**Background**

A rental firm hires out small handling cells to workshops and laboratories, by the week. It needs a six-axis desktop robotic arm that stands up to new users, knocks and frequent remounting. People work beside it.

**Goals**

- Carry 3 kg, gripper included, at a working radius of 622 mm, measured from shoulder axis to tool axis with the arm straight.
- Turn every joint at 180°/s, through at least 150° each way (elbow 130°).
- Return to a taught point within ±0.05 mm.
- Notice contact and stop; hold the load when power fails.
- Have a smooth outside that can be wiped down, with no loose cable to tear off.
- Let a depot technician take off any one joint with hand tools.
- Weigh no more than 18 kg, so that one person can carry it.

**Constraints**

- 300 arms a year, at a works cost of €6,000 or less each.
- The maker is a turning and milling shop served by a local foundry. Tooling for one part may cost €5,000 at most, and two fitters build all the arms.
- Bench plates exist: M8 studs on a 110 mm square, and two 5 mm pins at (64, 38) and (−64, −38) mm from its centre. The foot stays within a 160 mm square, cable and plug apart.
- Control boxes exist. They supply 48 V, about 250 W, as separate drive, enable and logic rails with 0 V and CAN, through an eight-pole GX25 cable plug. The box holds the stop circuit and the brake chopper.
- Grippers exist: flange ISO 9409-1-50-4-M6, 24 V at 1.5 A, eight-pole M12 plug.
- Indoor use at 0 to 40 °C, protection IP54.

## Design

**What the load asks of the joints**

1. The shoulder sets the drive size. At full radius the payload alone asks 3 × 9.81 × 0.622 = 18.3 N m. I estimate 37 N m for the arm's own weight, so J2 holds about 55 N m. Folding the wrist diagonally puts the tool face at 520 + √(102² + 100²) = 663 mm, which adds 1.2 N m of payload and a little of the wrist's weight. I size J2 for 60 N m lasting.

2. The wrist needs far less. At J4 the payload asks 3 × 9.81 × 0.143 = 4.2 N m. A 10 N m joint leaves the rest for the wrist's own weight and the gripper's overhang.

**Where the axes go**

3. J2, J3 and J4 are parallel, and the wrist is offset: 280 + 240 + 102 = 622 mm. A wrist with three crossing axes would be neater to program, but usually needs belts or nested shafts. With the offset, every axis is a complete joint screwed to the next link.

4. There are two joint sizes, three of each: Ø102 for J1 to J3 and Ø87 for J4 to J6. Six tailored joints would save weight. Two sizes mean 900 of each gear and motor a year instead of 300 of six kinds, and the cost limit decides for that. All six joints share one drive board.

**Torque without backlash**

5. The gears are 100:1 strain wave units, sizes 20 and 14. A planetary gear is cheaper, but 3 arcminutes of play at 622 mm is 0.54 mm, ten times the allowed error. Crossed rollers inside the gear carry the link.

6. 180°/s needs 3,000 rpm at the motor; the large motors are wound for 3,500 and the small for 5,000. At an assumed gear efficiency of 75%, 60 N m takes 60 / 100 / 0.75 = 0.8 N m from a 1.25 N m motor. The gear's 107 N m peak takes 1.43 N m, for short bursts only. In the wrist, 10 N m takes 0.13 of 0.25 N m.

7. The gear screws are M3 class 12.9 at 2 N m on dry faces, about 3.3 kN each. Sixteen on Ø62 hold 16 × 3.3 kN × 0.12 × 31 mm ≈ 200 N m, against the 107 N m peak. Eight on Ø44 hold 70 N m, against 36.

8. Each motor shaft has a spring-applied brake. 1.2 N m × 100 = 120 N m holds the stretched arm; the wrist brakes hold 30 N m. The brakes draw from the enable rail, so losing it closes them. In a power cut that could leave a person clamped. Each arm therefore goes out with a 500 W battery-backed mains supply (not in the model yet) for its 250 W control box, tested before each hire, so that the box's release key still opens the brakes. It would also keep the arm working until the battery is flat, so the user presses the stop button when the supply's alarm sounds, and saves the charge for the key.

9. Each joint has two absolute encoders, 17 bit on the motor and 20 bit on the output. One output step at 622 mm is 2π × 622 / 2²⁰ = 0.004 mm. The difference between the two, with motor current, shows contact without a separate force sensor. With J1 to J5 turning together, the tool face could strike at π × √((0.663 + 0.383 + 0.143)² + (0.663 + 0.1)²) = 4.4 m/s. Beside people the controller therefore keeps every part of the arm, the gripper and the load to 0.25 m/s, until measured contact forces allow more.

**Leads through turning joints**

10. Leads run through a stainless centre tube in each joint: four in J1 to J5, and two in J6. Slip rings would allow endless turning, which nobody asked for. Between a rubber grip at the output and a cable tie on the drive board, the leads simply twist. In a wrist about 83 mm is free; a lead 2.4 mm off the axis, turned 175°, needs only 0.3 mm more length. That doesn't show how long the strands last: the leads' twisting life must be proved on a rig before release.

11. The tube also turns the output encoder, so it must not slip in its flange. It is pressed in 0.05 mm tight. The H7 seat may take 0.018 mm of that, and a joint at 75 °C takes 13×10⁻⁶ × 15 × 55 = 0.011 mm. About 0.02 mm remains, less the tube's own tolerance.

**Links meant to take knocks**

12. The housings are A356 sand castings with 3.5 mm walls. Milling the shoulder from solid starts with a 3.8 kg block, and the room behind its neck's face needs undercutting tools. Die-casting tools exceed €5,000. The castings are solution treated and aged, because they carry highly loaded threads and screw seats.

13. The upper arm is one casting with both barrels. Separate barrels on a tube would need aligning; here both gear seats are bored in one set-up. At 107 N m the Ø100 tube sees 107,000 / 24,700 mm³ = 4 MPa.

14. The forearm is a cast elbow, a turned 6061 tube and a cast housing, bonded over 20 mm spigots. The J4 housing can then share the wrist housings' barrel and machining. A bond also leaves no screws outside. Even 107 N m as pure twist gives 107,000 / (π × 80 × 20 × 40) = 0.5 MPa in the glue. A pin at each end runs in the tube's keyway and keeps J4 parallel to J3.

15. The foot is 142 mm square, with its bolts in corner recesses. The collar above it is as wide as the joint.

**Keeping dirt out**

16. Each turning seam has a rubber ring whose greased lip presses 0.4 mm on the barrel's end. Caps screw by hand into the board carrier and seal on an O-ring, so they need no visible screws.

**Making**

- Sand cast, heat treated, milled, painted: base, shoulder housing, upper arm, elbow, forearm housing, two wrist housings. Cored corners are filled or rounded, and machined faces carry 1.5 mm of stock.
- Turned from 6061: flanges, motor casings, rear plates, carriers and caps from bar, the forearm tube from tube. The motor shafts are 7075.
- Centre tubes: stainless 420, hardened and ground, because a lip seal runs on them.
- Laser cut 5052: base cover and grip plates.
- Moulded NBR: seam rings and lead grips, in simple two-part moulds.
- Drive boards and tool board: FR4, etched, placed and reflowed.
- Bought: gears, frameless motors, brakes, encoders, bearings, seals, connectors and fasteners.

**Assembly and service**

1. Bond and cure the forearm. Build six motor cartridges and make up the lead sections.
2. Fit the inlet socket and close the base. Screw the J1 flange and gear to it.
3. Lower the shoulder over the gear, and fit the J2 gear to its neck. Then screw the J1 bulkhead to its gear from the cap end.
4. Slide in the motor and turn its shaft to ease the wave generator home. Add tie bolts, brake, encoder rings, carrier and board. Plug in, tie the leads in mid-travel and screw on the cap.
5. Add the upper arm and its J2 drive. From J3 on, each gear is first screwed to the next link, and both enter the housing together.
6. To remove a joint, take off its cap and pass a long key through the bulkhead to the output screws, turning the joint from one to the next. Prop the arm after the last turn, before undoing the screws reached there. Large joints have two key holes and need 75° each way; wrists have one and need 157.5°. The lead section in its grip comes off with it, and is freed at its far end: the neighbouring joint's board, the supply socket or the tool board.

**Check against the brief**

- Payload 3 kg: to be tested. J2 has only a few N m in hand, and a load centred far beyond the tool face uses them up. The gears' tilting load must be confirmed with their maker.
- Radius: met, 622 mm.
- Speed: met by the windings; to be tested under load. Missed beside people, where the cap leaves a stretched J2 at most 0.25 / 0.663 = 0.38 rad/s, or 22°/s, and less with a gripper beyond the tool face. Missed too when lifting 3 kg stretched out: at 180°/s J2 would take 55 × π / 0.75 = 230 W, the brakes 30 W and the gripper 36 W, more than the supply gives. The controller therefore holds the whole arm to 250 W, which leaves J2 at most (250 − 30 − 36) × 0.75 / 55 = 2.5 rad/s, or 144°/s, before the losses in motor and boards.
- Travel: met at J1 and J3 to J6, with ±175° and ±150° at the elbow. Missed at J2 on a flat bench: the joint itself turns ±175°, but the Ø102 elbow touches the bench at about 108.5° from upright (140 + 280 cos 108.5° ≈ 51 mm). The limits are in software, without hard stops.
- ±0.05 mm: to be tested.
- Contact and stopping: to be tested. Holding without power: met on brake torque. The brakes have no hand lever; the box must release them.
- Smooth outside: met, except for the supply cable at the foot and the gripper's lead. Both can still be torn off, and each needs a clamp or guard that has yet to be drawn.
- Joint removal: missed for J2 and J3, which share the upper arm and come off together; to be tried on the first arm for the others. A wrist's power plug is too wide for its 10 mm tube and is soldered on after threading, so its lead section takes longer to replace.
- Mass: met, about 15 kg.
- Foot: met, 142 mm; the supply socket stands out about 4 mm more on its side. Gripper interface: met, with four M6 on Ø50, a Ø63 boss, an eight-pole M12 socket and 24 V at 1.5 A. Bench: the 110 mm square and the pin positions match, but both pin holes are drawn at the pins' own 5 mm; one needs a clearance fit and the other a slot.
- Knocks: not shown. The large brakes slip only at 120 N m, above the gears' 107 N m peak, so the gears' limit for a single shock must be confirmed with their maker, and the arm knocked in a test. Frequent remounting: to be tested, for wear in the aluminium pin holes.
- Supply: 48 V met; 250 W kept by the controller's limit, in that lift too, to be tested.
- 0 to 40 °C: to be tested.
- IP54: missed at the GX25 cable plug, which has no seal. The arm itself is sealed for it, to be tested.
- €5,000 tooling: not costed; sand patterns and two-part rubber moulds serve it.
- €6,000: not costed. Two joint sizes, one drive board and sand castings serve it.
- 300 a year with two fitters: to be tested. The bench-built cartridges and lead sections serve it.

**To do next**

None of this is in the model yet, and all six points hold up its release.

1. Measure the contact forces; only they can raise the 0.25 m/s beside people.
2. Seal the GX25 plug to the base with a rubber boot. The socket's nut leaves only (35 − 33.5) / 2 = 0.8 mm of flat seat round it, so it has to be worked out where the boot seals, and how it gets onto the firm's cable behind the plug.
3. Ask the rental firm whether 144°/s at most will do in stretched lifts; more takes a stronger control box.
4. Ask the firm whether J2's 108° will do; 150° takes a base 51 + 280 cos 30° − 140 = 154 mm taller.
5. Ask whether J2 and J3 may come off together; parting them takes a screwed upper arm.
6. Draw the pin holes' clearance fit and slot, and a clamp or guard for the supply cable and for the gripper's lead; prove the leads' twisting life on a rig.

design.py (build123d, millimetres) builds the pieces and their assembly, and ends with product, the parts list, where each made piece names the folder of its shop programs. Its other words: bodies: what moves as one, the first standing still; joins: how the copies of a body hold; joints: a tree, each at 0 in the pose drawn; couples: gears, screws, belts and cables; cables: drawn only; order: each copy with the way it comes from, and how far; show: about six seconds of the product at work; stands: false if it is held, hung or bolted down; mounted: what a wall, door or bench holds; yearly: how many are made in a year; spec: the ratings, loads, sizes and flows of such a product; drives: what moves each axis; tools: tool points with their payload; tolerances: datums, sizes and fits that matter, by piece. Part 1 of 3:

FILE: design.py
"""Six-axis desktop collaborative arm: 3 kg payload, 622 mm working radius, two joint sizes."""
import math
from types import SimpleNamespace

from build123d import *


# ---------------------------------------------------------------- axes
SHOULDER_HEIGHT = 140
UPPER_ARM = 280
FOREARM = 240
WRIST_OFFSET = 102  # J4 to J5 sideways, and J5 to J6
TOOL_OFFSET = 100  # J5 to the tool face
POSE = (-17, 27, -103, 65, 70, 0)  # J1 to J6, from the upright, stretched arm
TRAVEL = (175, 175, 150, 175, 175, 175)  # to each side; the controller sets these limits and keeps the links off each other and the bench
SPEED = 180  # degrees a second
RATIO = 100
PAYLOAD = 3

# ---------------------------------------------------------------- sizes that all joints share
# A joint's z runs from the middle of its black seam ring to its cap; its neck points along x.
SEAM = 3
WALL = 3.5  # cast walls
STOCK = 1.5  # left on cast faces that are machined
CAST_R, NECK_R = 2, 3  # inside corners of castings, and between a bulkhead and the neck that it runs into
GUSSET, NECK_GUSSET, BOSS_GUSSET = 2, 1.5, 1  # metal that fills a cored corner at 45 degrees: round a bulkhead, behind a neck's face and on the gear's boss
BREAK = 0.3  # broken edges
LEAD = 0.5  # lead-in of pilots and seats
PLAY = 0.05  # a pilot is so much under its bore
GLUE_GAP = 0.05  # on the diameter of a bonded seat
TIGHT = 0.01  # a shaft's bearing seats, k5
PITCH = {2.5: 0.45, 3: 0.5, 4: 0.7, 6: 1}
CLEARANCE = {2.5: 2.9, 3: 3.4, 4: 4.5}
HEADS = {2.5: (4.5, 2), 3: (5.5, 2.5), 4: (7, 3)}  # ISO 4762: head diameter, key
DOWEL, DOWEL_TIGHT, DOWEL_DEPTH = 3, 0.02, 5  # pressed so deep into a hole that is so much under size
DOWEL_HOLE, DOWEL_FIT, DOWEL_ROOM = DOWEL - DOWEL_TIGHT, DOWEL + 0.03, DOWEL_DEPTH + 0.5
OUTPUT_DOWEL_L, GEAR_DOWEL_L = 12, 16
MOUTH_DEPTH, CAP_MOUTH = 9, 19  # a barrel is bored so deep at the gear's end and at the cap's
FLANGE_T = 4  # output flange
FLANGE_RIM = 2  # its rim round the gear
SPIGOT = 2.5  # its spigot in the neck
FLANGE_POCKET = 3.5  # lightens it
TUBE_WALL, TUBE_TIGHT, TUBE_STOP = 1, 0.05, 1  # a centre tube's wall, its press in the flange, and how far in from the spigot's face it stops on a lip
TUBE_EDGE = 0.8  # both lips are rounded, so that the harness doesn't chafe
TUBE_START = -SEAM / 2 - SPIGOT + TUBE_STOP
GRIP_BOSS, GRIP_BOSS_H, GRIP_RECESS, GRIP_RECESS_DEPTH = 31, 2.5, 18, 1.5  # the lead grip's seat on an output flange
GRIP_L, GRIP_TIGHT, GRIP_PINCH = 8, 0.6, 0.1  # the grip is so much over the tube's bore, and its holes so much under the leads
GRIP_HEAD, GRIP_HEAD_T, GRIP_NOSE, GRIP_NOSE_L = 17, 1.8, 9.4, 2.2
GRIP_PLATE, GRIP_PLATE_T, GRIP_PLAY = 34, 1.5, 0.2
GRIP_PCD, GRIP_SCREW_ANGLES, GRIP_THREAD = 24, (70, 290), 5.5  # uneven, so that the plate fits one way only
GRIP_FACE = -SEAM / 2 - SPIGOT - GRIP_BOSS_H
GRIP_FLOOR = GRIP_FACE + GRIP_RECESS_DEPTH
GRIP_END = GRIP_FLOOR - GRIP_HEAD_T - GRIP_NOSE_L
LIP_PRESS, SEAM_STRETCH = 0.4, 0.4  # a seam ring's lip on the barrel, and its bore on the flange
PILOT_DEPTH = 4
NECK_THREAD = 9.5  # depth of a neck's M3 threads
GEAR_FACE = FLANGE_T - SEAM / 2
BULKHEAD_T = 5  # under the gear screws
GEAR_PILOT = 5
HEAD_ROOM = 3.5  # for the gear screws' heads
WEB_T = 6  # bulkhead outside the gear
SERVICE_HOLE = 4.5  # in the bulkhead, for a long key to the output screws
SEAL_W, TUBE_SEAL_W, SLEEVE_T = 4, 3, 0.25  # lip seals outside and inside the motor shaft, and the wear sleeve under the outer one
SLEEVE_TIGHT = 0.06  # the wear sleeve's bore is so much under size
TUBE_GAP, TUBE_GAP_L = 0.3, 10  # the motor shaft's narrow bore, which guides the motor down the centre tube
CAM_W, CAM_SEAT, CAM_SCREW, CAM_THREAD = 8, 2, 2.5, 5.5  # wave generator
COLLAR_H = 8.5  # at the rear of the motor casing
PLATE_T, PLATE_SPIGOT = 6, 2  # rear plate
PLATE_SCREW, PLATE_THREAD, PLATE_SCREW_ANGLES = 2.5, 5.5, (90, 260)  # uneven, so that the plate fits one way only
PLATE_RECESS, PLATE_RECESS_DEPTH = 5, 2.7
WAVE_H, WAVE_PRESS, WAVE_W = 1.4, 0.2, 1.5  # working height of the wave washer, how far it is drawn into the plate, and its strip's width
BALL = 0.3  # a bearing's balls, as a share of outside less bore
NOTCH_W, NOTCH_CORNER = 14, 3.5  # for the harness
LEAD_SLOT_W = 8  # for the motor leads, opposite the neck
TIE, TIE_ANGLES = 4, (60, 120, 240, 300)  # tie bolts
TIE_HOLE = 4.8  # ISO 273 coarse: pilots and dowel place the motor, and the bolts only pull
PILLAR, PILLAR_ANGLES = 4, (30, 150, 210, 330)
DISC_FLOAT = 0.6  # free at each end of the brake disc's hub
RING_OD, RING_ID, RING_H, RING_HUB = 38, 31, 5, 3  # motor encoder ring
ABSOLUTE_OD, ABSOLUTE_T = 30, 1.5  # output encoder ring
HEAD_GAP, HEAD_T = 0.6, 2.4  # encoder read head
HEAD_ANGLE, HEAD_SPREAD, HEAD_PCD, HEAD_FOOT = 180, 38, 47, 5.5
TUBE_BEARING, BEARING_FLANGE = (17, 23, 4), (24.5, 0.8)  # F6703
CARRIER_T, WINDOW_W, WINDOW_FROM, WINDOW_CORNER = 3, 22, 15.5, 4.5  # board carrier
STANDOFF_D, STANDOFF_L, STANDOFF_PCD = 4.2, 6, 64
PAD, PAD_AT = (36, 7, 3.5), (-1, -25)  # gap pad under the bridge, as sold
BOARD_D, BOARD_HOLE, BOARD_T, BOARD_SCREW = 72, 14, 1.6, 3.2  # drive board
BOARD_NOTCH_W, BOARD_NOTCH_FROM, BOARD_CORNER = 20, 28.5, 1.5  # two notches in its rim let the leads up
STRAP_AT, STRAP_SPAN, STRAP_HOLE = 11, 8.5, 3.2  # the cable tie's holes in it
STRAP_W, STRAP_T = 2.5, 1
MOUNT_W, MOUNT_FOOT, MOUNT_H, MOUNT_AT = 12.5, 1.8, 4.6, 70  # a tie mount in the upper arm, and how far it is from its barrel's axis
CAP_T, CAP_WALL = 2, 2  # its face, and its wall under the thread
SKIRT, CAP_REACH = 5.5, 12  # a cap's plain land, and land and thread together
CAP_PITCH, RELIEF_W, RELIEF_DEPTH, RIM_GAP = 1, 2, 0.7, 1.5  # its thread, the relief behind it, and the room over the carrier's rim
CORD, GROOVE_W, GROOVE_DEPTH = 1.5, 2, 1.2  # O-rings
CAP_GROOVE_DEPTH, CAP_GROOVE_AT = 1.3, 1.5


def connector(count, pitch, width, thick, length, grip, back=0, anchors=0):
    """A socket's catalogue sizes. grip: how far its plug stands out; back: how far it reaches behind its pins; anchors: how far they are apart."""
    return SimpleNamespace(pins=[(k - (count - 1) / 2) * pitch for k in range(count)], anchors=(-anchors / 2, anchors / 2),
                           width=width, thick=thick, length=length, grip=grip, back=back)


BUS = connector(2, 5, 10.2, 5.2, 14, 7.7, anchors=11)  # Amass XT30PW-F with XT30U-M
MOTOR = connector(3, 3.5, 11.5, 5.2, 14, 7.7, anchors=13)  # Amass MR30PW-FB with MR30-M
PIN_D, PIN_HOLE, ANCHOR_D, ANCHOR_HOLE, ANCHOR_AT = 1.6, 1.9, 0.8, 1, 5  # their legs in the board
BODY_FROM, NOSE_FROM, CUP_D, CUP_L = 4, 8, 3, 4  # their bodies from the pins on, and the plugs' sleeved solder cups
STOP, SIGNAL, TOOL_SUPPLY = (connector(n, 2, 2 * n + 1.9, 4.8, 7.6, 2, back=1.35) for n in (2, 3, 4))  # JST PH S2B, S3B and S4B with PHR
BRAKE = connector(2, 2.5, 7.4, 5.75, 7, 2.8, back=2.35)  # JST XH B2B with XHP, upright
FLEX = connector(6, 0.5, 6.1, 2, 5.6, 0, back=-0.65)  # Hirose FH12-6S
TOOL_IO = connector(4, 2, 10, 5, 6, 1.5, back=2.5)  # Hirose DF11-8DP with DF11-8DS, upright
# The sockets are on the drive board's face under the cap. Each place is the middle of the pins, with x toward the mouth
NECK_SOCKETS = SimpleNamespace(bus=Pos(9.2, 29.5) * Rot(0, 0, -60), stop=Pos(11, 1.5), signal=Pos(11, -6.5))
TUBE_SOCKETS = SimpleNamespace(bus=Pos(-14, -6.2) * Rot(0, 0, 90), stop=Pos(-10.7, 31.2) * Rot(0, 0, -90), signal=Pos(-2.7, 32) * Rot(0, 0, -90))
MOTOR_SOCKET, BRAKE_SOCKET, FLEX_SOCKET = Pos(0, -33) * Rot(0, 0, 90), Pos(-23.2, 13.2) * Rot(0, 0, 180), Pos(-22.4, 0) * Rot(0, 0, 180)

# The harness has four leads: 0 V and drive 48 V of 1.5 mm2, the enable rail alone in a sheath, and logic 48 V with the CAN pair.
# corner: a lead's place in the bunch, as the housing sees it; y: its place across the notches, clear of the service key
LEADS = RETURN_LEAD, DRIVE_LEAD, STOP_LEAD, SIGNAL_LEAD = [
    SimpleNamespace(d=2.2, finish="black rubber", socket="bus", plug=BUS, pin=BUS.pins[1], corner=(-1, -1), y=5.3),
    SimpleNamespace(d=2.2, finish="red plastic", socket="bus", plug=BUS, pin=BUS.pins[0], corner=(1, -1), y=3),
    SimpleNamespace(d=2, finish="yellow plastic", socket="stop", plug=STOP, pin=0, corner=(-1, 1), y=-2.9),
    SimpleNamespace(d=2.4, finish="blue plastic", socket="signal", plug=SIGNAL, pin=0, corner=(1, 1), y=-5.2)]
LANE, BUNCH = 1.7, 1.2  # from the bunch's middle to a lead's, each way: in a lead grip, and under a cable tie


def joint_size(**given):
    """The named sizes of one joint, and the levels along z that follow from them."""
    s = SimpleNamespace(**given)
    s.neck_od = s.od - 2
    s.neck_face = s.neck - SEAM / 2
    s.end = s.length - s.cap_h
    s.mouth = s.od - 6
    s.flange_od = s.mouth - 2
    s.cap_thread = s.mouth - 3
    s.inside_gussets = s.od / 2 - WALL - GUSSET - 1
    s.gear_back = GEAR_FACE + s.gear_w
    s.seat = s.gear_back + BULKHEAD_T + HEAD_ROOM
    s.casing_od = s.stator_od + 4
    s.collar_od = s.stator_od + 9.5
    s.plate_pcd = s.stator_od + 5
    s.tie_pcd = s.stator_od + 14
    s.front_bearing_z = s.gear_back + SEAL_W + 2.5
    s.floor = s.front_bearing_z + s.front_bearing[2] + LEAD
    s.stack_z = s.floor + 1 + s.winding
    s.casing_end = s.stack_z + s.stack + s.winding + 1 + PLATE_SPIGOT
    s.rear_bearing_z = s.stack_z + s.stack + 4
    s.plate_top = s.casing_end + PLATE_T
    s.brake_top = s.plate_top + s.brake_h
    s.flats_z = s.plate_top + 3
    s.carrier_z = s.plate_top + s.pillar
    s.carrier_top = s.carrier_z + CARRIER_T
    s.rim_top = s.end - SKIRT - RIM_GAP
    s.ring_z = s.carrier_z - HEAD_T - HEAD_GAP - RING_H
    s.tube_bearing_z = s.carrier_top + BEARING_FLANGE[1] - TUBE_BEARING[2]
    s.tube_end = s.carrier_top + LEAD
    s.board_z = s.carrier_z + STANDOFF_L
    s.brake_seat = s.rear_bearing[0] - 1
    s.flats = s.brake_seat - 1.6
    s.ring_seat = s.rear_bearing[0] - 3
    s.tube_bore = s.tube_od - 2 * TUBE_WALL
    s.snap_z = s.front_bearing_z - s.snap_ring[1] - 0.1
    s.gap_end = s.gear_back - CAM_SEAT + TUBE_GAP_L
    s.plate_bore = s.rear_bearing[1] - 4
    return s


LARGE = joint_size(
    name="Large", od=102, length=148, cap_h=17, cap_edge=2.5, cap_bevel=None, cross=65, neck=58, blend=5,
    neck_t=8, pilot=74, nose=52, pocket=(50, 18), service=(0, 180),
    gear=20, gear_od=90, gear_w=28.5, outer_w=19, outer_pcd=84, outer_n=12, ring_od=70, ring_pcd=62, ring_n=16,
    race=74, teeth=50.8, cam_bore=21, cam_pcd=27, gear_oring=74, output_screw=30,
    stator_od=70, stack=18, winding=5, air_gap=51, rotor_bore=40, shaft_bore=19, tube_od=15,
    front_bearing=(35, 47, 7), rear_bearing=(25, 37, 7), seal_od=42, sleeve=4.5, snap_ring=(34, 1.5, 2.3),
    wave_strip=0.5, wave_free=3,  # the wave washer's thickness and free height
    plate_od=92, tie_length=50, brake_od=56, brake_h=19, brake_pcd=49, brake_screw=25,
    pillar=30, lead=1.8, rated=60, peak=107)  # rated lies under the gear's limit for average torque, 64 N m
SMALL = joint_size(
    name="Small", od=87, length=109, cap_h=7, cap_edge=3, cap_bevel=(9, 1.2), cross=53, neck=WRIST_OFFSET - 53, blend=4,
    neck_t=7.3, pilot=56, nose=37, pocket=(40, 8), service=(0,),
    gear=14, gear_od=70, gear_w=23.5, outer_w=15, outer_pcd=64, outer_n=8, ring_od=50, ring_pcd=44, ring_n=8,
    race=55, teeth=35.6, cam_bore=16, cam_pcd=20.5, gear_oring=54, output_screw=25,
    stator_od=50, stack=8, winding=4, air_gap=35, rotor_bore=26, shaft_bore=14, tube_od=12,
    front_bearing=(25, 32, 4), rear_bearing=(20, 27, 4), seal_od=32, sleeve=5, snap_ring=(24.2, 1.2, 1.5),
    wave_strip=0.4, wave_free=2.5,
    plate_od=74, tie_length=35, brake_od=52, brake_h=13, brake_pcd=45, brake_screw=20,
    pillar=22, lead=1.4, rated=10, peak=36)

# ---------------------------------------------------------------- base
FOOT, FOOT_FLAT, FOOT_H = 142, 100, 10  # across, straight part of a side, skirt
FOOT_CONE, WAIST, WAIST_Z, COLLAR_Z = 174, 116, 32, 57
SIDE_SLOPE = 27
DRAFT = 1.5
BOLT_SQUARE, BOLT_HOLE, BOLT_RECESS, BOLT_SEAT = 110, 11, 20, 11
STUD, STUD_L, STUD_WASHER = 8, 22, (8.4, 16, 1.6)  # one is fitted; for work the foot is bolted down at all four holes
BASE_H = SHOULDER_HEIGHT - LARGE.cross - SEAM / 2
BASE_ROOM = 114
BASE_PINS, BASE_PIN, BASE_PIN_DEPTH = ((64, 38), (-64, -38)), 5, 6
COVER_D, COVER_T, COVER_RECESS, COVER_PCD, COVER_SCREWS = 135, 2, 4, 128, 8
COVER_ORING, COVER_CORD, COVER_GROOVE_W, COVER_GROOVE_DEPTH = 118, 2, 2.5, 1.6
INLET_X, INLET_Z, INLET_TILT, INLET_SEAT, INLET_NUT = 55, 34, 10, 35, 5
INLET_THREAD, INLET_HOLE, INLET_PANEL, INLET_BACK = 25, 25.2, 3, 31  # GX25 panel mounting: thread, hole, wall and the seat behind it
INLET = Location((-INLET_X, 0, INLET_Z), (0, INLET_TILT - 90, 0))

# ---------------------------------------------------------------- elbow, forearm and tool flange
BEND_R, ELBOW_X = 54, 70
TUBE_LENGTH = FOREARM - ELBOW_X - SMALL.neck_face
TUBE_BORE, BOND_LINE = 80, 0.1
TENON_L, TENON_BORE, TENON_ROOT = 20, 73, 4  # the spigots of elbow and forearm housing, which are bonded in the tube
KEY_L, KEY_PROUD, KEYWAY, KEYWAY_DEPTH = 6, 0.9, 3.1, 1.1  # a pin in each runs in the tube's keyway, and keeps J4 parallel to J3
KEY_PLACE = Location((TUBE_BORE / 2 + KEY_PROUD, 0, TENON_L / 2), (0, 90, 0))
TOOL_FACE = SMALL.cross - TOOL_OFFSET
TOOL_BOSS, TOOL_BOSS_H, TOOL_PCD, TOOL_RECESS, TOOL_RECESS_DEPTH, TOOL_PIN, TOOL_THREAD = 63, 8, 50, 31.5, 6, 6, 8  # ISO 9409-1-50-4-M6
TOOL_FLOOR = -33.5
TOOL_ROOM, TOOL_ROOM_Z = 76, (-33, -9.5)  # the bore widens behind the screws' threads
PORT_Z, PORT_SEAT, PORT_X, PORT_THREAD = -22, 17, 42.5, 14
PORT = Location((PORT_X, 0, PORT_Z), (0, 90, 0))
TOOL_BOARD_D, TOOL_PILLAR, TOOL_PILLAR_PCD, TOOL_PILLAR_ANGLE = 52, 6, 42, 90
TOOL_BOARD_ANGLE = 240
TOOL_SUPPLY_SOCKET, TOOL_IO_SOCKET = Pos(0, -21.5) * Rot(0, 0, 90), Pos(13, 0)

UP = (Align.CENTER, Align.CENTER, Align.MIN)
DOWN = (Align.CENTER, Align.CENTER, Align.MAX)
FLIP = Rot(180, 0, 0)


# ================================================================ sketches and features that recur
def section(*points):
    """Half section in the XZ plane from (r, z) or (r, z, edge): a positive edge is a chamfer, a negative one a radius."""
    with BuildSketch(Plane.XZ) as sketch:
        with BuildLine():
            Polyline(*[p[:2] for p in points], close=True)
        make_face()
        for r, z, edge in (p for p in points if len(p) == 3):
            corner = sketch.vertices().sort_by_distance((r, z, 0))[0]
            chamfer(corner, edge) if edge > 0 else fillet(corner, -edge)
    return sketch.sketch


def band(bore, outside, z0, z1, edge=None):
    """Half section of a plain ring."""
    edge = (edge,) if edge else ()
    return section((bore / 2, z0, *edge), (outside / 2, z0, *edge), (outside / 2, z1, *edge), (bore / 2, z1, *edge))


def on_circle(pcd, count, first=0, z=0):
    return [Rot(0, 0, first + k * 360 / count) * Pos(pcd / 2, 0, z) for k in range(count)]


def tap_holes(places, d, depth):
    """Tapped holes, drilled four pitches deeper than their thread."""
    with Locations(*places):
        Cylinder(d / 2, depth, align=DOWN, mode=Mode.SUBTRACT)
        Cylinder((d - PITCH[d]) / 2, depth + 4 * PITCH[d], align=DOWN, mode=Mode.SUBTRACT)


def bores(places, d, depth):
    with Locations(*places):
        Cylinder(d / 2, depth, align=DOWN, mode=Mode.SUBTRACT)


def outer_places(s, z):
    return on_circle(s.outer_pcd, s.outer_n, 180 / s.outer_n, z)


def output_dowel_place(s, z):
    return Pos(0, s.outer_pcd / 2, z)


def ring_places(s, z):
    return on_circle(s.ring_pcd, s.ring_n, 0, z)


def ring_dowel_place(s, z):
    return on_circle(s.ring_pcd, 1, 180 / s.ring_n, z)[0]


def at_angles(pcd, angles, z):
    return [Rot(0, 0, angle) * Pos(pcd / 2, 0, z) for angle in angles]


def service_places(s, z):
    return at_angles(s.outer_pcd, s.service, z)


def grip_screw_places(z):
    return [p * FLIP for p in at_angles(GRIP_PCD, GRIP_SCREW_ANGLES, z)]


def tie_places(s, z):
    return at_angles(s.tie_pcd, TIE_ANGLES, z)


def pillar_places(s, z):
    return at_angles(s.tie_pcd, PILLAR_ANGLES, z)


def plate_screw_places(s, z):
    return at_angles(s.plate_pcd, PLATE_SCREW_ANGLES, z)


def standoff_places(z):
    return on_circle(STANDOFF_PCD, 4, 45, z)


def brake_places(s, z):
    return on_circle(s.brake_pcd, 4, 45, z)


def cam_places(s, z):
    return on_circle(s.cam_pcd, 4, 45, z)


def head_places(z):
    return at_angles(HEAD_PCD, (HEAD_ANGLE - HEAD_SPREAD, HEAD_ANGLE + HEAD_SPREAD), z)


def tool_pillar_places(z):
    return on_circle(TOOL_PILLAR_PCD, 3, TOOL_PILLAR_ANGLE, z)


def neck_face(s):
    return Location((s.neck_face, 0, s.cross), (0, 90, 0))


def mounting_face(s, face):
    """Where an output flange is screwed on: a pilot, a ring of M3 threads and a dowel hole."""
    revolve(face * section((0, 0), (s.pilot / 2 + LEAD, 0), (s.pilot / 2, -LEAD), (s.pilot / 2, -PILOT_DEPTH), (0, -PILOT_DEPTH)),
            Axis(face.position, Plane(face).z_dir), mode=Mode.SUBTRACT)
    tap_holes([face * p for p in outer_places(s, 0)], 3, NECK_THREAD)
    bores([face * output_dowel_place(s, 0)], DOWEL_HOLE, DOWEL_ROOM)


def tenon(face):
    """The spigot that the forearm tube is bonded on, from its shoulder at the face, with the hole for its key."""
    seat, r = TUBE_BORE / 2 - BOND_LINE, SMALL.neck_od / 2 + 1
    revolve(face * section((seat, 0), (r, 0), (r, TENON_L), (seat - LEAD, TENON_L), (seat, TENON_L - LEAD)), Axis(face.position, Plane(face).z_dir), mode=Mode.SUBTRACT)
    bores([face * KEY_PLACE], DOWEL_HOLE, KEY_L)


# ================================================================ castings
def barrel_room(s, past=0):
    """The cored room of a barrel, with the dished bulkhead between gear and motor and stock for the bored mouths."""
    inner, land, low, high = s.od / 2 - WALL, s.mouth / 2 - STOCK, SEAM / 2 + MOUTH_DEPTH + 3, s.end - CAP_MOUTH
    web, top, rim, under = s.seat - WEB_T, s.seat + STOCK, s.gear_back - GEAR_PILOT - STOCK, s.gear_back + BULKHEAD_T + STOCK
    boss, ring, hub, face = s.ring_od / 2 + 3, s.ring_od / 2 - STOCK, s.nose / 2 - STOCK, s.gear_back - STOCK
    return section((0, -past), (land, -past), (land, low - 2), (inner, low), (inner, web, GUSSET), (boss + 0.5, web, BOSS_GUSSET), (boss, rim), (ring, rim), (ring, face, BOSS_GUSSET),
                   (hub, face), (hub, under), (ring, under, GUSSET), (ring, top), (inner, top, GUSSET), (inner, high), (land, high + 2), (land, s.end + past), (0, s.end + past))


def clear_of_bulkhead(s):
    """Keeps the core of the upper arm's tube off the bulkhead."""
    web, top, within, radius = s.seat - WEB_T, s.seat + STOCK, s.inside_gussets, s.od / 2 - 1
    return section((0, 0), (within, 0), (within, web), (radius, web), (radius, top), (within, top), (within, s.end), (0, s.end))


def barrel_seats(s):
    """What is bored away in a barrel: from the gear's end, and from the cap's end."""
    start, mouth, rim = SEAM / 2, s.mouth / 2, s.gear_back - GEAR_PILOT
    pilot, heads, under = s.ring_od / 2, s.ring_od / 2 + 0.5, s.gear_back + BULKHEAD_T
    return [section((0, start), (mouth + LEAD, start), (mouth, start + LEAD), (mouth, start + MOUTH_DEPTH), (0, start + MOUTH_DEPTH)),
            section((0, rim - 2), (pilot + 3.3, rim - 2), (pilot + 3.3, rim), (pilot + BREAK, rim), (pilot, rim + BREAK), (pilot, s.gear_back),
                    (s.nose / 2, s.gear_back), (s.nose / 2, under), (heads, under), (heads, s.seat), (s.casing_od / 2 + 1, s.seat),
                    (s.casing_od / 2 + 1, s.seat + 2), (0, s.seat + 2)),
            section((0, s.end - CAP_MOUTH), (mouth, s.end - CAP_MOUTH), (mouth, s.end - LEAD), (mouth + LEAD, s.end), (0, s.end))]


def machine_barrels(s, barrels=(Location(),)):
    for at in barrels:
        revolve([at * seat for seat in barrel_seats(s)], Axis(at.position, (0, 0, 1)), mode=Mode.SUBTRACT)
    bores([at * p for at in barrels for p in ring_places(s, s.gear_back + BULKHEAD_T)], CLEARANCE[3], BULKHEAD_T)
    bores([at * ring_dowel_place(s, s.gear_back + BULKHEAD_T) for at in barrels], DOWEL_HOLE, BULKHEAD_T)
    bores([at * p for at in barrels for p in tie_places(s, s.seat + STOCK)], TIE, WEB_T + STOCK)
    bores([at * p for at in barrels for p in service_places(s, s.seat + STOCK)], SERVICE_HOLE, WEB_T + STOCK)


def saddles(part):
    return [e for e in part.edges() if e.geom_type not in (GeomType.LINE, GeomType.CIRCLE)]


def housing_skin(s, more=0, spigot=0):
    """A barrel and its neck, blended; more lengthens the three ends, and spigot the neck."""
    with BuildPart() as skin:
        with Locations(Location((0, 0, SEAM / 2 - more), (0, 0, 180))):
            Cylinder(s.od / 2, s.end - SEAM / 2 + 2 * more, align=UP)
        with Locations(Location((0, 0, s.cross), (0, 90, 0))):
            Cylinder(s.neck_od / 2, s.neck_face + spigot + 10, align=UP)
        fillet(saddles(skin), s.blend)
        split(bisect_by=Plane.YZ.offset(s.neck_face + spigot + more), keep=Keep.BOTTOM)
    return skin.part


def neck_opening(s, spigot=0):
    """The cored hole in a neck, and the thickness of the wall round it: under a mounting face, or under a spigot."""
    return (TENON_BORE, TENON_ROOT) if spigot else (s.pilot - 2 * STOCK, s.neck_t)


def housing_core(s, past=1, spigot=0):
    hole, thick = neck_opening(s, spigot)
    with BuildPart() as core:
        with BuildSketch(Plane.YZ) as room:  # the neck's room, above and below the bulkhead
            with Locations((0, s.cross)):
                Circle(s.neck_od / 2 - WALL)
            with Locations((0, s.seat - WEB_T)):
                Rectangle(s.od, WEB_T + STOCK, align=(Align.CENTER, Align.MIN), mode=Mode.SUBTRACT)
            fillet(room.edges().filter_by(GeomType.LINE).vertices(), NECK_R)
        extrude(amount=s.neck_face - thick)
        chamfer(core.edges().group_by(Axis.X)[-1], NECK_GUSSET)
        Cylinder(s.inside_gussets, s.end, align=UP, mode=Mode.SUBTRACT)
        revolve(barrel_room(s, past), Axis.Z)
        with Locations(neck_face(s) * Pos(0, 0, -thick)):
            Cylinder(hole / 2, thick + spigot + past, align=UP)
            Cone(hole / 2 - GUSSET, hole / 2, GUSSET, align=DOWN)
    return core.part


def housing(s, spigot=0):
    with BuildPart() as part:
        add(housing_skin(s, spigot=spigot))
        add(housing_core(s, spigot=spigot), mode=Mode.SUBTRACT)
        machine_barrels(s)
        tenon(neck_face(s)) if spigot else mounting_face(s, neck_face(s))
    return part.part


def make_shoulder_housing():
    return housing(LARGE)


def make_forearm_housing():
    return housing(SMALL, TENON_L)


def make_wrist_housing():
    return housing(SMALL)


ELBOW_BARREL = Location((UPPER_ARM, 0, 0), (0, 0, 180))
ARM_BARRELS = Location(), ELBOW_BARREL


def upper_arm_skin(more=0):
    s = LARGE
    with BuildPart() as skin:
        with Locations(Location((0, 0, SEAM / 2 - more), (0, 0, 180)), (UPPER_ARM, 0, SEAM / 2 - more)):
            Cylinder(s.od / 2, s.end - SEAM / 2 + 2 * more, align=UP)
        with Locations(Location((0, 0, s.cross), (0, 90, 0))):
            Cylinder(s.neck_od / 2, UPPER_ARM, align=UP)
        fillet(saddles(skin), s.blend)
    return skin.part


def upper_arm_core(past=1):
    s = LARGE
    with BuildPart() as core:
        with Locations(Location((0, 0, s.cross), (0, 90, 0))):
            Cylinder(s.neck_od / 2 - WALL, UPPER_ARM, align=UP)
        for at in ARM_BARRELS:
            revolve(at * clear_of_bulkhead(s), Axis(at.position, (0, 0, 1)), mode=Mode.SUBTRACT)
            revolve(at * barrel_room(s, past), Axis(at.position, (0, 0, 1)))
    return core.part


def make_upper_arm():
    with BuildPart() as arm:
        add(upper_arm_skin())
        add(upper_arm_core(), mode=Mode.SUBTRACT)
        machine_barrels(LARGE, ARM_BARRELS)
    return arm.part


ELBOW_FACE = Pos(0, 0, -SEAM / 2)
ELBOW_END = Location((ELBOW_X, 0, -LARGE.neck), (0, 90, 180))


def elbow_body(wall, before, after):
    """A quarter bend that eases from the elbow's diameter to the forearm's, with a straight length at each end."""
    wide, slim, steps = LARGE.od / 2 - wall, SMALL.neck_od / 2 - wall, 12
    start = Pos(0, 0, BEND_R - LARGE.neck)
    stations = [start * Pos(BEND_R, 0, 0) * Rot(0, -90 * k / steps, 0) * Pos(-BEND_R, 0, 0) for k in range(steps + 1)]
    with BuildPart() as bend:
        for k, station in enumerate(stations):
            t = k / steps
            with BuildSketch(Plane(station)):
                Circle(wide + (slim - wide) * t * t * (3 - 2 * t))
        loft()
        with Locations(stations[0]):
            Cylinder(wide, before, align=UP)
        with Locations(stations[-1]):
            Cylinder(slim, after, align=DOWN)
    return bend.part


def elbow_skin(more=0):
    return elbow_body(0, LARGE.neck_face - BEND_R + more, ELBOW_X - BEND_R + TENON_L + more)


def elbow_core(past=1):
    with BuildPart() as core:
        add(elbow_body(WALL, 1, ELBOW_X - BEND_R - TENON_ROOT))
        split(bisect_by=Plane.XY.offset(-SEAM / 2 - LARGE.neck_t), keep=Keep.BOTTOM)
        fillet(core.faces().filter_by(GeomType.PLANE).edges(), CAST_R)
        for face, spigot in ((ELBOW_FACE, 0), (ELBOW_END, TENON_L)):
            hole, thick = neck_opening(LARGE, spigot)
            with Locations(face * Pos(0, 0, -thick)):
                Cylinder(hole / 2, thick + spigot + past, align=UP)
    return core.part


def make_elbow_bend():
    with BuildPart() as elbow:
        add(elbow_skin())
        add(elbow_core(), mode=Mode.SUBTRACT)
        mounting_face(LARGE, ELBOW_FACE)
        tenon(ELBOW_END)
    return elbow.part


BASE_FACE = Pos(0, 0, BASE_H) * Rot(0, 0, -90)
BOLTS = [(x * BOLT_SQUARE / 2, y * BOLT_SQUARE / 2) for x, y in ((1, -1), (1, 1), (-1, 1), (-1, -1))]


def cover_places(z):
    return [p * Rot(180, 0, 0) for p in on_circle(COVER_PCD, COVER_SCREWS, 180 / COVER_SCREWS, z)]


def base_skin(more=0):
    """Square foot with cut corners and sloping sides, two cones and a round collar."""
    lean, top, half = math.tan(math.radians(DRAFT)), LARGE.od / 2, FOOT / 2
    slope, rise = math.tan(math.radians(SIDE_SLOPE)), WAIST_Z - 1 - FOOT_H
    with BuildPart() as skin:
        revolve(section((0, -more), (FOOT_CONE / 2, -more), (FOOT_CONE / 2, FOOT_H), (WAIST / 2, WAIST_Z, -3),
                        (top + lean * (BASE_H - COLLAR_Z), COLLAR_Z, -8), (top - lean * more, BASE_H + more), (0, BASE_H + more)), Axis.Z)
        corner = (FOOT + FOOT_FLAT) / 2 / math.sqrt(2)
        side = section((half + lean * more, -more), (half - lean * FOOT_H, FOOT_H), (half - lean * FOOT_H - slope * rise, FOOT_H + rise),
                       (FOOT, FOOT_H + rise), (FOOT, -more))
        cut = section((corner + lean * more, -more), (corner - lean * WAIST_Z, WAIST_Z), (FOOT, WAIST_Z), (FOOT, -more))
        for turn in range(0, 360, 90):
            extrude(Rot(0, 0, turn) * side, FOOT, both=True, mode=Mode.SUBTRACT)
            extrude(Rot(0, 0, turn + 45) * cut, FOOT, both=True, mode=Mode.SUBTRACT)
    return skin.part


def base_core(past=1):
    """The room under the collar, with a flat behind the inlet."""
    lean, top, roof, hole = math.tan(math.radians(DRAFT)), LARGE.od / 2, BASE_H - LARGE.neck_t, LARGE.pilot / 2 - STOCK
    with BuildPart() as core:
        revolve(section((0, -past), (BASE_ROOM / 2 + lean * past, -past), (BASE_ROOM / 2 - lean * 20, 20), (WAIST / 2 - 4.5, WAIST_Z), (top - 4, COLLAR_Z),
                        (top - 4.5, roof, -CAST_R), (hole, roof), (hole - lean * (LARGE.neck_t + past), BASE_H + past), (0, BASE_H + past)), Axis.Z)
        split(bisect_by=Plane(INLET).offset(-INLET_PANEL - STOCK), keep=Keep.BOTTOM)
    return core.part


def make_base():
    with BuildPart() as base:
        add(base_skin())
        add(base_core(), mode=Mode.SUBTRACT)
        mounting_face(LARGE, BASE_FACE)
        with Locations(*[(x, y, BOLT_SEAT) for x, y in BOLTS]):
            Cylinder(BOLT_RECESS / 2, WAIST_Z, align=UP, mode=Mode.SUBTRACT)
            Cylinder(BOLT_HOLE / 2, BOLT_SEAT, align=DOWN, mode=Mode.SUBTRACT)
        with Locations(INLET):
            Cylinder(INLET_SEAT / 2, 25, align=UP, mode=Mode.SUBTRACT)
            Cylinder(INLET_HOLE / 2, INLET_PANEL, align=DOWN, mode=Mode.SUBTRACT)
        bores([INLET * Pos(0, 0, -INLET_PANEL)], INLET_BACK, 6)
        Cylinder(COVER_D / 2 + 0.5, COVER_RECESS, align=UP, mode=Mode.SUBTRACT)
        middle = COVER_ORING + COVER_CORD
        revolve(band(middle - COVER_GROOVE_W, middle + COVER_GROOVE_W, COVER_RECESS, COVER_RECESS + COVER_GROOVE_DEPTH), Axis.Z, mode=Mode.SUBTRACT)
        tap_holes(cover_places(COVER_RECESS), 3, 7)
        bores([Location((x, y, 0), (180, 0, 0)) for x, y in BASE_PINS], BASE_PIN, BASE_PIN_DEPTH)
    return base.part


def make_base_cover():
    with BuildPart() as cover:
        Cylinder(COVER_D / 2, COVER_T, align=UP)
        bores(cover_places(0), CLEARANCE[3], COVER_T)
    return cover.part


# ================================================================ turned pieces of the links
def forearm_tube_section():
    return band(TUBE_BORE, SMALL.neck_od, 0, TUBE_LENGTH, LEAD)


def make_forearm_tube():
    with BuildPart() as tube:
        revolve(forearm_tube_section(), Axis.Z)
        Box(TUBE_BORE / 2 + KEYWAY_DEPTH, KEYWAY, TUBE_LENGTH, align=(Align.MIN, Align.CENTER, Align.MIN), mode=Mode.SUBTRACT)
    return tube.part


def tool_flange_section():
    back, front, pilot = -SEAM / 2, TOOL_FACE + TOOL_BOSS_H, SMALL.pilot / 2
    return section((0, TOOL_FACE + TOOL_RECESS_DEPTH), (TOOL_RECESS / 2, TOOL_FACE + TOOL_RECESS_DEPTH), (TOOL_RECESS / 2, TOOL_FACE, LEAD),
                   (TOOL_BOSS / 2, TOOL_FACE, LEAD), (TOOL_BOSS / 2, front), (SMALL.od / 2, front, 1.5), (SMALL.od / 2, back, BREAK),
                   (pilot, back, LEAD), (pilot, TOOL_FLOOR), (0, TOOL_FLOOR))


def tool_places():
    return [p * Rot(180, 0, 0) for p in on_circle(TOOL_PCD, 4, 45, TOOL_FACE)]


def make_tool_flange():
    with BuildPart() as flange:
        revolve(tool_flange_section(), Axis.Z)
        tap_holes(outer_places(SMALL, -SEAM / 2), 3, NECK_THREAD)
        bores([output_dowel_place(SMALL, -SEAM / 2)], DOWEL_HOLE, DOWEL_ROOM)
        revolve(band(SMALL.pilot - 2, TOOL_ROOM, *TOOL_ROOM_Z), Axis.Z, mode=Mode.SUBTRACT)
        tap_holes(tool_pillar_places(TOOL_FLOOR), 3, 7)
        tap_holes(tool_places(), 6, TOOL_THREAD)  # ISO 9409-1-50-4-M6
        bores([Location((TOOL_PCD / 2, 0, TOOL_FACE), (180, 0, 0))], TOOL_PIN, TOOL_THREAD)
        with Locations(PORT):
            Cylinder(PORT_SEAT / 2, 3, align=UP, mode=Mode.SUBTRACT)
            Cylinder(PORT_THREAD / 2, PORT_X - TOOL_ROOM / 2 + 2, align=DOWN, mode=Mode.SUBTRACT)
    return flange.part


# ================================================================ made pieces of a joint
def output_flange_section(s):
    back, rim, pilot, seat = -SEAM / 2, GEAR_FACE + FLANGE_RIM, (s.pilot - PLAY) / 2, (s.tube_od - TUBE_TIGHT) / 2
    boss = [(s.tube_bore / 2, GRIP_FLOOR, -TUBE_EDGE), (GRIP_RECESS / 2, GRIP_FLOOR), (GRIP_RECESS / 2, GRIP_FACE, BREAK), (GRIP_BOSS / 2, GRIP_FACE, BREAK), (GRIP_BOSS / 2, back - SPIGOT)]
    return section(*boss, (pilot, back - SPIGOT, LEAD), (pilot, back), (s.flange_od / 2, back, BREAK), (s.flange_od / 2, rim, LEAD),
                   (s.gear_od / 2, rim, BREAK), (s.gear_od / 2, GEAR_FACE), (seat, GEAR_FACE, BREAK), (seat, TUBE_START), (s.tube_bore / 2, TUBE_START))


def make_output_flange(s):
    with BuildPart() as flange:
        revolve(output_flange_section(s), Axis.Z)
        bores(outer_places(s, GEAR_FACE), CLEARANCE[3], FLANGE_T)
        bores([output_dowel_place(s, GEAR_FACE)], DOWEL_FIT, FLANGE_T)
        (middle, width), back = s.pocket, -SEAM / 2 - SPIGOT
        revolve(band(middle - width, middle + width, back, back + FLANGE_POCKET), Axis.Z, mode=Mode.SUBTRACT)
        tap_holes(grip_screw_places(GRIP_FACE), 3, GRIP_THREAD)
    return flange.part


def tongue(width, length):
    """Round about the axis, and straight toward -x."""
    with BuildSketch() as outline:
        Circle(width / 2)
        Rectangle(length, width, align=(Align.MAX, Align.CENTER))
    return outline.sketch


def lane(lead, spacing):
    """Where a lead lies in the bunch, as an output flange sees it. In mid-travel the housing is half a turn from there, and the leads run straight."""
    return -spacing * lead.corner[0], -spacing * lead.corner[1]


def make_lead_grip(s):  # the tube's bore squeezes it on the four leads; its head takes their pull, and its nose their twist
    body, under, top = (s.tube_bore + GRIP_TIGHT) / 2, GRIP_FLOOR - GRIP_HEAD_T, GRIP_FLOOR + GRIP_L
    with BuildPart() as grip:
        revolve(section((0, under), (GRIP_HEAD / 2, under), (GRIP_HEAD / 2, GRIP_FLOOR), (body, GRIP_FLOOR), (body, top, 0.8), (0, top)), Axis.Z)
        with BuildSketch(Plane.XY.offset(under)) as nose:
            add(tongue(GRIP_NOSE, GRIP_NOSE / 2))
            fillet(nose.vertices().group_by(Axis.X)[0], 1)
        extrude(amount=-GRIP_NOSE_L)
        for lead in LEADS:
            bores([Pos(*lane(lead, LANE), top)], lead.d - GRIP_PINCH, top - GRIP_END)
    return grip.part


def grip_plate_outline():
    with BuildSketch() as outline:
        Circle(GRIP_PLATE / 2)
        add(tongue(GRIP_NOSE + GRIP_PLAY, GRIP_PLATE), mode=Mode.SUBTRACT)
        fillet(outline.vertices().group_by(Axis.X)[0], GRIP_PLATE_T)
    return outline.sketch


def make_grip_plate():  # it slides over the leads from the side, keys the grip's nose and presses its head
    with BuildPart() as plate:
        extrude(grip_plate_outline(), GRIP_PLATE_T)
        bores(grip_screw_places(0), CLEARANCE[3], GRIP_PLATE_T)
    return plate.part


def centre_tube_section(s, stock=0):
    bore, r = s.tube_bore / 2, s.tube_od / 2 + stock
    return section((bore, TUBE_START), (r, TUBE_START, LEAD + stock), (r, s.tube_end, LEAD + stock), (bore, s.tube_end))


def make_centre_tube(s):  # hardened and ground for the inner lip seal; it shields the harness and carries the output encoder
    with BuildPart() as tube:
        revolve(centre_tube_section(s), Axis.Z)
    return tube.part


def seam_ring_section(s):
    """Stretched over the output flange. Behind the rim that fills the seam, a thin, greased lip leans outward and runs on the end of the barrel."""
    inner, outer, back = s.flange_od / 2 - SEAM_STRETCH, s.od / 2 - 0.3, -SEAM / 2
    floor, heel, rim, lip = back + 1, back + 1.7, SEAM / 2 - 0.5, SEAM / 2 + LIP_PRESS
    return section((inner, back), (outer, back), (outer, rim), (outer - 0.9, rim), (outer - 1, floor), (inner + 1.6, floor), (inner + 1.6, heel),
                   (inner + 2.8, lip - 0.6), (inner + 2.2, lip), (inner + 0.4, heel), (inner, heel))


def make_seam_ring(s):
    with BuildPart() as ring:
        revolve(seam_ring_section(s), Axis.Z)
    return ring.part


def motor_casing_section(s):
    nose, r, front, stator = (s.nose - PLAY) / 2, s.casing_od / 2, s.gear_back + LEAD, (s.stator_od + GLUE_GAP) / 2
    lip, bearing, collar, under = s.seal_od / 2 - 1, s.front_bearing[1] / 2 + 0.015, s.collar_od / 2, s.casing_end - COLLAR_H
    return section((s.seal_od / 2, front, LEAD), (nose, front, LEAD), (nose, s.seat), (r, s.seat, BREAK), (r, under), (collar, under, BREAK), (collar, s.casing_end, BREAK),
                   (stator, s.casing_end, LEAD), (stator, s.stack_z), (stator - 1, s.stack_z), (stator - 1, s.floor), (bearing, s.floor, BREAK), (bearing, s.front_bearing_z),
                   (lip, s.front_bearing_z), (lip, front + SEAL_W), (s.seal_od / 2, front + SEAL_W))


CASING_PIN_HOLE = DOWEL + 0.2  # the gear's dowel clocks the casing too


def make_motor_casing(s):
    with BuildPart() as casing:
        revolve(motor_casing_section(s), Axis.Z)
        tap_holes(plate_screw_places(s, s.casing_end), PLATE_SCREW, PLATE_THREAD)
        bores([ring_dowel_place(s, s.floor)], CASING_PIN_HOLE, s.floor - s.seat)
    return casing.part


def motor_shaft_section(s):
    bore, front, rear, seat = s.shaft_bore / 2, (s.front_bearing[0] + TIGHT) / 2, (s.rear_bearing[0] + TIGHT) / 2, (s.rotor_bore - GLUE_GAP) / 2
    start, collar, rotor, end = s.gear_back - CAM_SEAT, s.front_bearing_z + s.front_bearing[2], s.stack_z - 2, s.ring_z + RING_HUB
    brake, ring = (s.brake_seat - PLAY) / 2, (s.ring_seat - GLUE_GAP) / 2
    gap = s.tube_od / 2 + TUBE_GAP
    step = s.gap_end + (bore - gap) * math.tan(math.radians(20))  # the drill's point
    return section((bore, step), (gap, s.gap_end), (gap, start, BREAK), (front, start, LEAD), (front, collar), (front + 1, collar), (front + 1, collar + 1.5), (seat + 1.5, collar + 1.5),
                   (seat + 1.5, rotor), (seat, rotor), (seat, s.rear_bearing_z - 1.5, LEAD), (rear + 1, s.rear_bearing_z - 1.5), (rear + 1, s.rear_bearing_z),
                   (rear, s.rear_bearing_z), (rear, s.flats_z - 1), (brake, s.flats_z), (brake, s.ring_z, BREAK), (ring, s.ring_z),
                   (ring, end, BREAK), (bore, end, BREAK))


def make_motor_shaft(s):
    with BuildPart() as shaft:
        revolve(motor_shaft_section(s), Axis.Z)
        revolve(band(s.snap_ring[0], s.rotor_bore, s.snap_z, s.front_bearing_z), Axis.Z, mode=Mode.SUBTRACT)
        tap_holes([p * FLIP for p in cam_places(s, s.gear_back - CAM_SEAT)], CAM_SCREW, CAM_THREAD)
        with Locations(*on_circle(s.flats - PLAY + 4, 2, 0, s.flats_z)):  # two flats drive the brake disc
            Box(4, s.brake_seat, s.ring_z - s.flats_z, align=UP, mode=Mode.SUBTRACT)
    return shaft.part


def rear_plate_section(s):
    bearing, spigot, under = s.rear_bearing[1] / 2 + 0.01, (s.stator_od + GLUE_GAP - PLAY) / 2, s.casing_end - PLATE_SPIGOT
    lip = s.rear_bearing_z + s.rear_bearing[2] + WAVE_H
    return section((bearing, s.rear_bearing_z, BREAK), (bearing + 3, s.rear_bearing_z, BREAK), (bearing + 3, under), (spigot, under, LEAD), (spigot, s.casing_end),
                   (s.plate_od / 2, s.casing_end, BREAK), (s.plate_od / 2, s.plate_top, BREAK), (s.plate_bore / 2, s.plate_top, BREAK), (s.plate_bore / 2, lip), (bearing, lip))


def plate_notches(s):
    """Angle, inner radius and width of the notches for the harness and for the motor leads."""
    return [(0, s.collar_od / 2, NOTCH_W), (180, s.air_gap / 2 + 1, LEAD_SLOT_W)]


def make_rear_plate(s):
    with BuildPart() as plate:
        revolve(rear_plate_section(s), Axis.Z)
        bores(tie_places(s, s.plate_top), TIE_HOLE, PLATE_T)
        bores(pillar_places(s, s.plate_top), PILLAR, PLATE_T)
        bores(brake_places(s, s.plate_top), 3, PLATE_T + PLATE_SPIGOT)
        bores(plate_screw_places(s, s.plate_top), CLEARANCE[PLATE_SCREW], PLATE_T)
        bores(plate_screw_places(s, s.plate_top), PLATE_RECESS, PLATE_RECESS_DEPTH)
        with BuildSketch(Plane.XY.offset(s.plate_top)):
            for angle, inner, width in plate_notches(s):
                with PolarLocations(inner + 20, 1, angle):
                    RectangleRounded(40, width, NOTCH_CORNER)
        extrude(amount=-PLATE_T - PLATE_SPIGOT, mode=Mode.SUBTRACT)
    return plate.part


def carrier_thread_end(s):
    return s.end - CAP_REACH - LEAD


def board_carrier_section(s, as_bored=False):
    r, bearing, crest, core = (s.mouth - PLAY) / 2, TUBE_BEARING[1] / 2 + 0.01, s.cap_thread / 2, (s.cap_thread - CAP_PITCH) / 2
    rim = [(core, s.rim_top, 0.7)] if as_bored else [(crest, s.rim_top, 0.2), (crest, carrier_thread_end(s)), (core, carrier_thread_end(s))]
    return section((bearing, s.carrier_z, BREAK), (r, s.carrier_z, LEAD), (r, s.rim_top, BREAK), *rim, (core, s.carrier_top), (bearing, s.carrier_top, BREAK))

def carrier_windows(s):
    """The leads come up through them, and the bus capacitors hang in one."""
    reach = s.cap_thread / 2 - 2.5
    with BuildSketch() as windows:
        with PolarLocations((WINDOW_FROM + reach) / 2, 2):
            RectangleRounded(reach - WINDOW_FROM, WINDOW_W, WINDOW_CORNER)
    return windows.sketch


def make_board_carrier(s):  # piloted in the barrel; it holds the centre tube's bearing, the read head and the cap, and cools the bridge
    with BuildPart() as carrier:
        revolve(board_carrier_section(s), Axis.Z)
        extrude(Pos(0, 0, s.carrier_z) * carrier_windows(s), CARRIER_T, mode=Mode.SUBTRACT)
        bores(pillar_places(s, s.carrier_top), CLEARANCE[PILLAR], CARRIER_T)
        bores(head_places(s.carrier_top), CLEARANCE[3], CARRIER_T)
        bores(standoff_places(s.carrier_top), STANDOFF_D, CARRIER_T)
    return carrier.part


def cap_section(s):
    r, skirt, crest, floor, tip = s.od / 2, (s.mouth - 0.1) / 2, s.cap_thread / 2, s.length - CAP_T, s.end - CAP_REACH
    edge = [(r - s.cap_bevel[0], s.length, -20), (r, s.length - s.cap_bevel[1], -s.cap_edge)] if s.cap_bevel else [(r, s.length, -s.cap_edge)]
    inside = [(skirt, s.end), (skirt, s.end - SKIRT, LEAD), (crest, s.end - SKIRT), (crest, tip, 0.7), (crest - CAP_WALL, tip, BREAK), (crest - CAP_WALL, floor), (0, floor)]
    return section((0, s.length), *edge, (r, s.end, BREAK), *inside)


def cap_groove(s):
    return s.end - CAP_GROOVE_AT - GROOVE_W, s.end - CAP_GROOVE_AT


def cap_relief(s):
    return s.end - SKIRT - RELIEF_W, s.end - SKIRT


def make_cap(s):
    with BuildPart() as cap:
        revolve(cap_section(s), Axis.Z)
        revolve(band(s.mouth - 2 * CAP_GROOVE_DEPTH, s.od, *cap_groove(s)), Axis.Z, mode=Mode.SUBTRACT)
        revolve(band(s.cap_thread - 2 * RELIEF_DEPTH, s.od, *cap_relief(s)), Axis.Z, mode=Mode.SUBTRACT)
    return cap.part


FACE_DOWN = Pos(0, 0, BOARD_T) * FLIP  # a drive board's parts face the carrier, and its sockets the cap


def drive_board_outline():
    with BuildSketch() as outline:
        Circle(BOARD_D / 2)
        with PolarLocations(BOARD_NOTCH_FROM + 10, 2):
            RectangleRounded(20, BOARD_NOTCH_W, BOARD_CORNER, mode=Mode.SUBTRACT)
        Circle(BOARD_HOLE / 2, mode=Mode.SUBTRACT)
        with Locations((0, -STRAP_AT)), GridLocations(STRAP_SPAN, 0, 2, 1):
            Circle(STRAP_HOLE / 2, mode=Mode.SUBTRACT)
    return outline.sketch


def make_drive_board():
    with BuildPart() as board:
        extrude(drive_board_outline(), BOARD_T)
        bores(standoff_places(BOARD_T), BOARD_SCREW, BOARD_T)
        for socket, size in ((NECK_SOCKETS.bus, BUS), (TUBE_SOCKETS.bus, BUS), (MOTOR_SOCKET, MOTOR)):
            bores([FACE_DOWN * socket * Pos(0, y, BOARD_T) for y in size.pins], PIN_HOLE, BOARD_T)
            bores([FACE_DOWN * socket * Pos(ANCHOR_AT, y, BOARD_T) for y in size.anchors], ANCHOR_HOLE, BOARD_T)
    return board.part


def tool_board_outline():
    with BuildSketch() as outline:
        Circle(TOOL_BOARD_D / 2)
    return outline.sketch


def make_tool_board():
    with BuildPart() as board:
        extrude(tool_board_outline(), BOARD_T)
        bores(tool_pillar_places(BOARD_T), BOARD_SCREW, BOARD_T)
    return board.part


# ================================================================ bought units of a joint
def race_levels(s):
    """Bottom, middle and top of the crossed roller race, and its depth."""
    low, high = GEAR_FACE + 3.5, GEAR_FACE + s.outer_w
    return low, (low + high) / 2, high, 2


def make_flexspline(s):
    """The hat-shaped flexspline with the outer ring of the crossed roller bearing: the gear's output."""
    low, middle, high, vee = race_levels(s)
    race, r, cup, hat = s.race / 2, (s.gear_od - 0.02) / 2, s.teeth / 2, low - 1
    with BuildPart() as output:
        revolve(section((race - 2, GEAR_FACE), (r, GEAR_FACE, LEAD), (r, high, LEAD), (race, high), (race, middle + vee), (race + vee, middle), (race, middle - vee),
                        (race, hat), (cup, hat, -1), (cup, s.gear_back - 1), (cup - 0.5, s.gear_back - 1), (cup - 0.5, hat - 0.5, -1.5), (race - 2, hat - 0.5)), Axis.Z)
        middle = s.gear_oring + CORD
        revolve(band(middle - GROOVE_W, middle + GROOVE_W, GEAR_FACE, GEAR_FACE + GROOVE_DEPTH), Axis.Z, mode=Mode.SUBTRACT)
        bores(outer_places(s, high), CLEARANCE[3], s.outer_w)
        bores([output_dowel_place(s, GEAR_FACE + DOWEL_DEPTH)], DOWEL_FIT, DOWEL_DEPTH)
    return output.part


def make_circular_spline(s):
    """The rigid toothed ring with the bearing's inner ring and rollers: fixed to the housing."""
    low, middle, high, vee = race_levels(s)
    race, r, cup = s.race / 2 - 0.1, (s.ring_od - 0.02) / 2, s.teeth / 2
    with BuildPart() as ring:
        revolve(section((cup + 1, low), (race, low), (race, middle - vee), (race + vee, middle), (race, middle + vee), (race, high), (r, high),
                        (r, s.gear_back, LEAD), (cup + 0.1, s.gear_back), (cup + 0.1, high + 1), (cup + 1, high + 1)), Axis.Z)
        bores(ring_places(s, s.gear_back), 3, 6.5)
        bores([ring_dowel_place(s, s.gear_back)], DOWEL_FIT, DOWEL_DEPTH)
    return ring.part


def make_wave_generator(s):
    """Cam and thin ball bearing."""  # elliptical, but drawn round
    r, front, back, seat = s.teeth / 2 - 0.6, s.gear_back - CAM_W, s.gear_back, s.front_bearing[0] / 2 + 0.015
    with BuildPart() as cam:
        revolve(section((s.cam_bore / 2, front, BREAK), (r - 3.5, front), (r - 3.5, front + 1), (r - 1.2, front + 1), (r - 1.2, front), (r, front, LEAD), (r, back - 1.5, BREAK),
                        (seat + 2, back - 1.5), (seat + 2, back), (seat, back, BREAK), (seat, back - CAM_SEAT), (s.cam_bore / 2, back - CAM_SEAT)), Axis.Z)
        bores(cam_places(s, back - CAM_SEAT), CLEARANCE[CAM_SCREW], CAM_W)
    return cam.part


def make_stator(s):
    with BuildPart() as stator:
        revolve(band(s.air_gap, s.stator_od, s.stack_z, s.stack_z + s.stack), Axis.Z)
        chamfer(stator.edges().filter_by(GeomType.CIRCLE).group_by(SortBy.RADIUS)[-1], BREAK)
        with Locations(*on_circle(s.air_gap, 18, 0, s.stack_z)):  # slot mouths between the teeth
            Box(2.4, 1.2, s.stack, align=UP, mode=Mode.SUBTRACT)
    return stator.part


def make_windings(s):
    inner, outer = s.air_gap + 2.6, s.stator_od - 4
    with BuildPart() as windings:
        for z, way in ((s.stack_z, -1), (s.stack_z + s.stack, 1)):
            revolve(section((inner / 2, z), (outer / 2, z), (outer / 2, z + way * s.winding, 1.2), (inner / 2, z + way * s.winding, 1.2)), Axis.Z)
            with Locations(*on_circle((inner + outer) / 2, 18, 0, z + way * s.winding)):  # between the coils
                Box(10, 0.9, 1.5 * s.winding, mode=Mode.SUBTRACT)
    return windings.part


def make_rotor(s):
    outer = s.air_gap - 1.2
    with BuildPart() as rotor:
        revolve(band(s.rotor_bore, outer, s.stack_z - 2, s.stack_z + s.stack + 2, BREAK), Axis.Z)
        with Locations(*on_circle(outer, 20, 0, s.stack_z - 2)):  # between the magnets
            Box(4, 0.5, s.stack + 4, align=UP, mode=Mode.SUBTRACT)
    return rotor.part


def make_inner_ring(bore, outside, width):
    with BuildPart() as ring:
        revolve(band(bore, bore + 0.32 * (outside - bore), 0, width, BREAK), Axis.Z)
        with Locations((0, 0, width / 2)):
            Torus((bore + outside) / 4, BALL * (outside - bore) / 2 + 0.02, mode=Mode.SUBTRACT)
    return ring.part


def make_outer_ring(bore, outside, width, flange=None):
    """With its balls and shields; flange: its diameter and thickness."""
    shield, land, r = (bore + 0.36 * (outside - bore)) / 2, (bore + 0.62 * (outside - bore)) / 2, outside / 2
    with BuildPart() as ring:
        revolve(section((shield, BREAK), (land, BREAK), (land, 0), (r, 0, BREAK), (r, width, BREAK), (land, width), (land, width - BREAK), (shield, width - BREAK)), Axis.Z)
        with Locations((0, 0, width / 2)):
            Torus((bore + outside) / 4, BALL * (outside - bore) / 2)
        if flange:
            revolve(band(outside - 1, flange[0], width - flange[1], width), Axis.Z)
    return ring.part


def make_wave_washer(s):
    outer = s.rear_bearing[1] / 2 - 0.3
    wave = (WAVE_H + WAVE_PRESS - s.wave_strip) / 2
    rims = [Edge.make_spline([(r * math.cos(a), r * math.sin(a), wave + wave * math.cos(3 * a)) for a in map(math.radians, range(0, 360, 10))], periodic=True)
            for r in (outer - WAVE_W, outer)]
    with BuildPart() as washer:
        extrude(Face.make_surface_from_curves(*rims), amount=s.wave_strip, dir=(0, 0, 1))
    return washer.part


def make_snap_ring(s):
    """With the shaft's collar it holds the front bearing both ways against the wave generator's thrust."""
    groove, thick, height = s.snap_ring
    with BuildPart() as ring:
        revolve(band(groove, groove + 2 * height, s.snap_z, s.snap_z + thick), Axis.Z, 350)
    return ring.part


def lip_seal(shaft, outside, z, width):
    """Its lip faces the gear."""
    r, high = outside / 2, (outside - shaft) / 2
    lip, shell = shaft / 2, r - 0.3 * high
    with BuildPart() as seal:
        revolve(section((r, z, BREAK), (r, z + width, BREAK), (lip + 0.2 * high, z + width), (lip, z + 1), (lip + 0.2 * high, z + 0.3), (lip + 0.4 * high, z + 0.8),
                        (lip + 0.5 * high, z + width - 1), (shell, z + width - 1), (shell, z)), Axis.Z)
    return seal.part


def make_shaft_seal(s):
    return lip_seal(s.front_bearing[0] + 2 * SLEEVE_T, s.seal_od, s.gear_back + LEAD, SEAL_W)


def make_tube_seal(s):
    """Pressed into the wave generator as far as the shaft's end; it runs on the centre tube."""
    return lip_seal(s.tube_od, s.cam_bore, s.gear_back - CAM_SEAT - TUBE_SEAL_W, TUBE_SEAL_W)


def make_wear_sleeve(s):
    """The shaft seal's hard, ground track. It is pressed on after the bearing, as far as the snap ring."""
    with BuildPart() as sleeve:
        revolve(band(s.front_bearing[0] - SLEEVE_TIGHT, s.front_bearing[0] + 2 * SLEEVE_T, s.snap_z - s.sleeve, s.snap_z), Axis.Z)
    return sleeve.part


def disc_z(s):
    return s.brake_top - 3.6
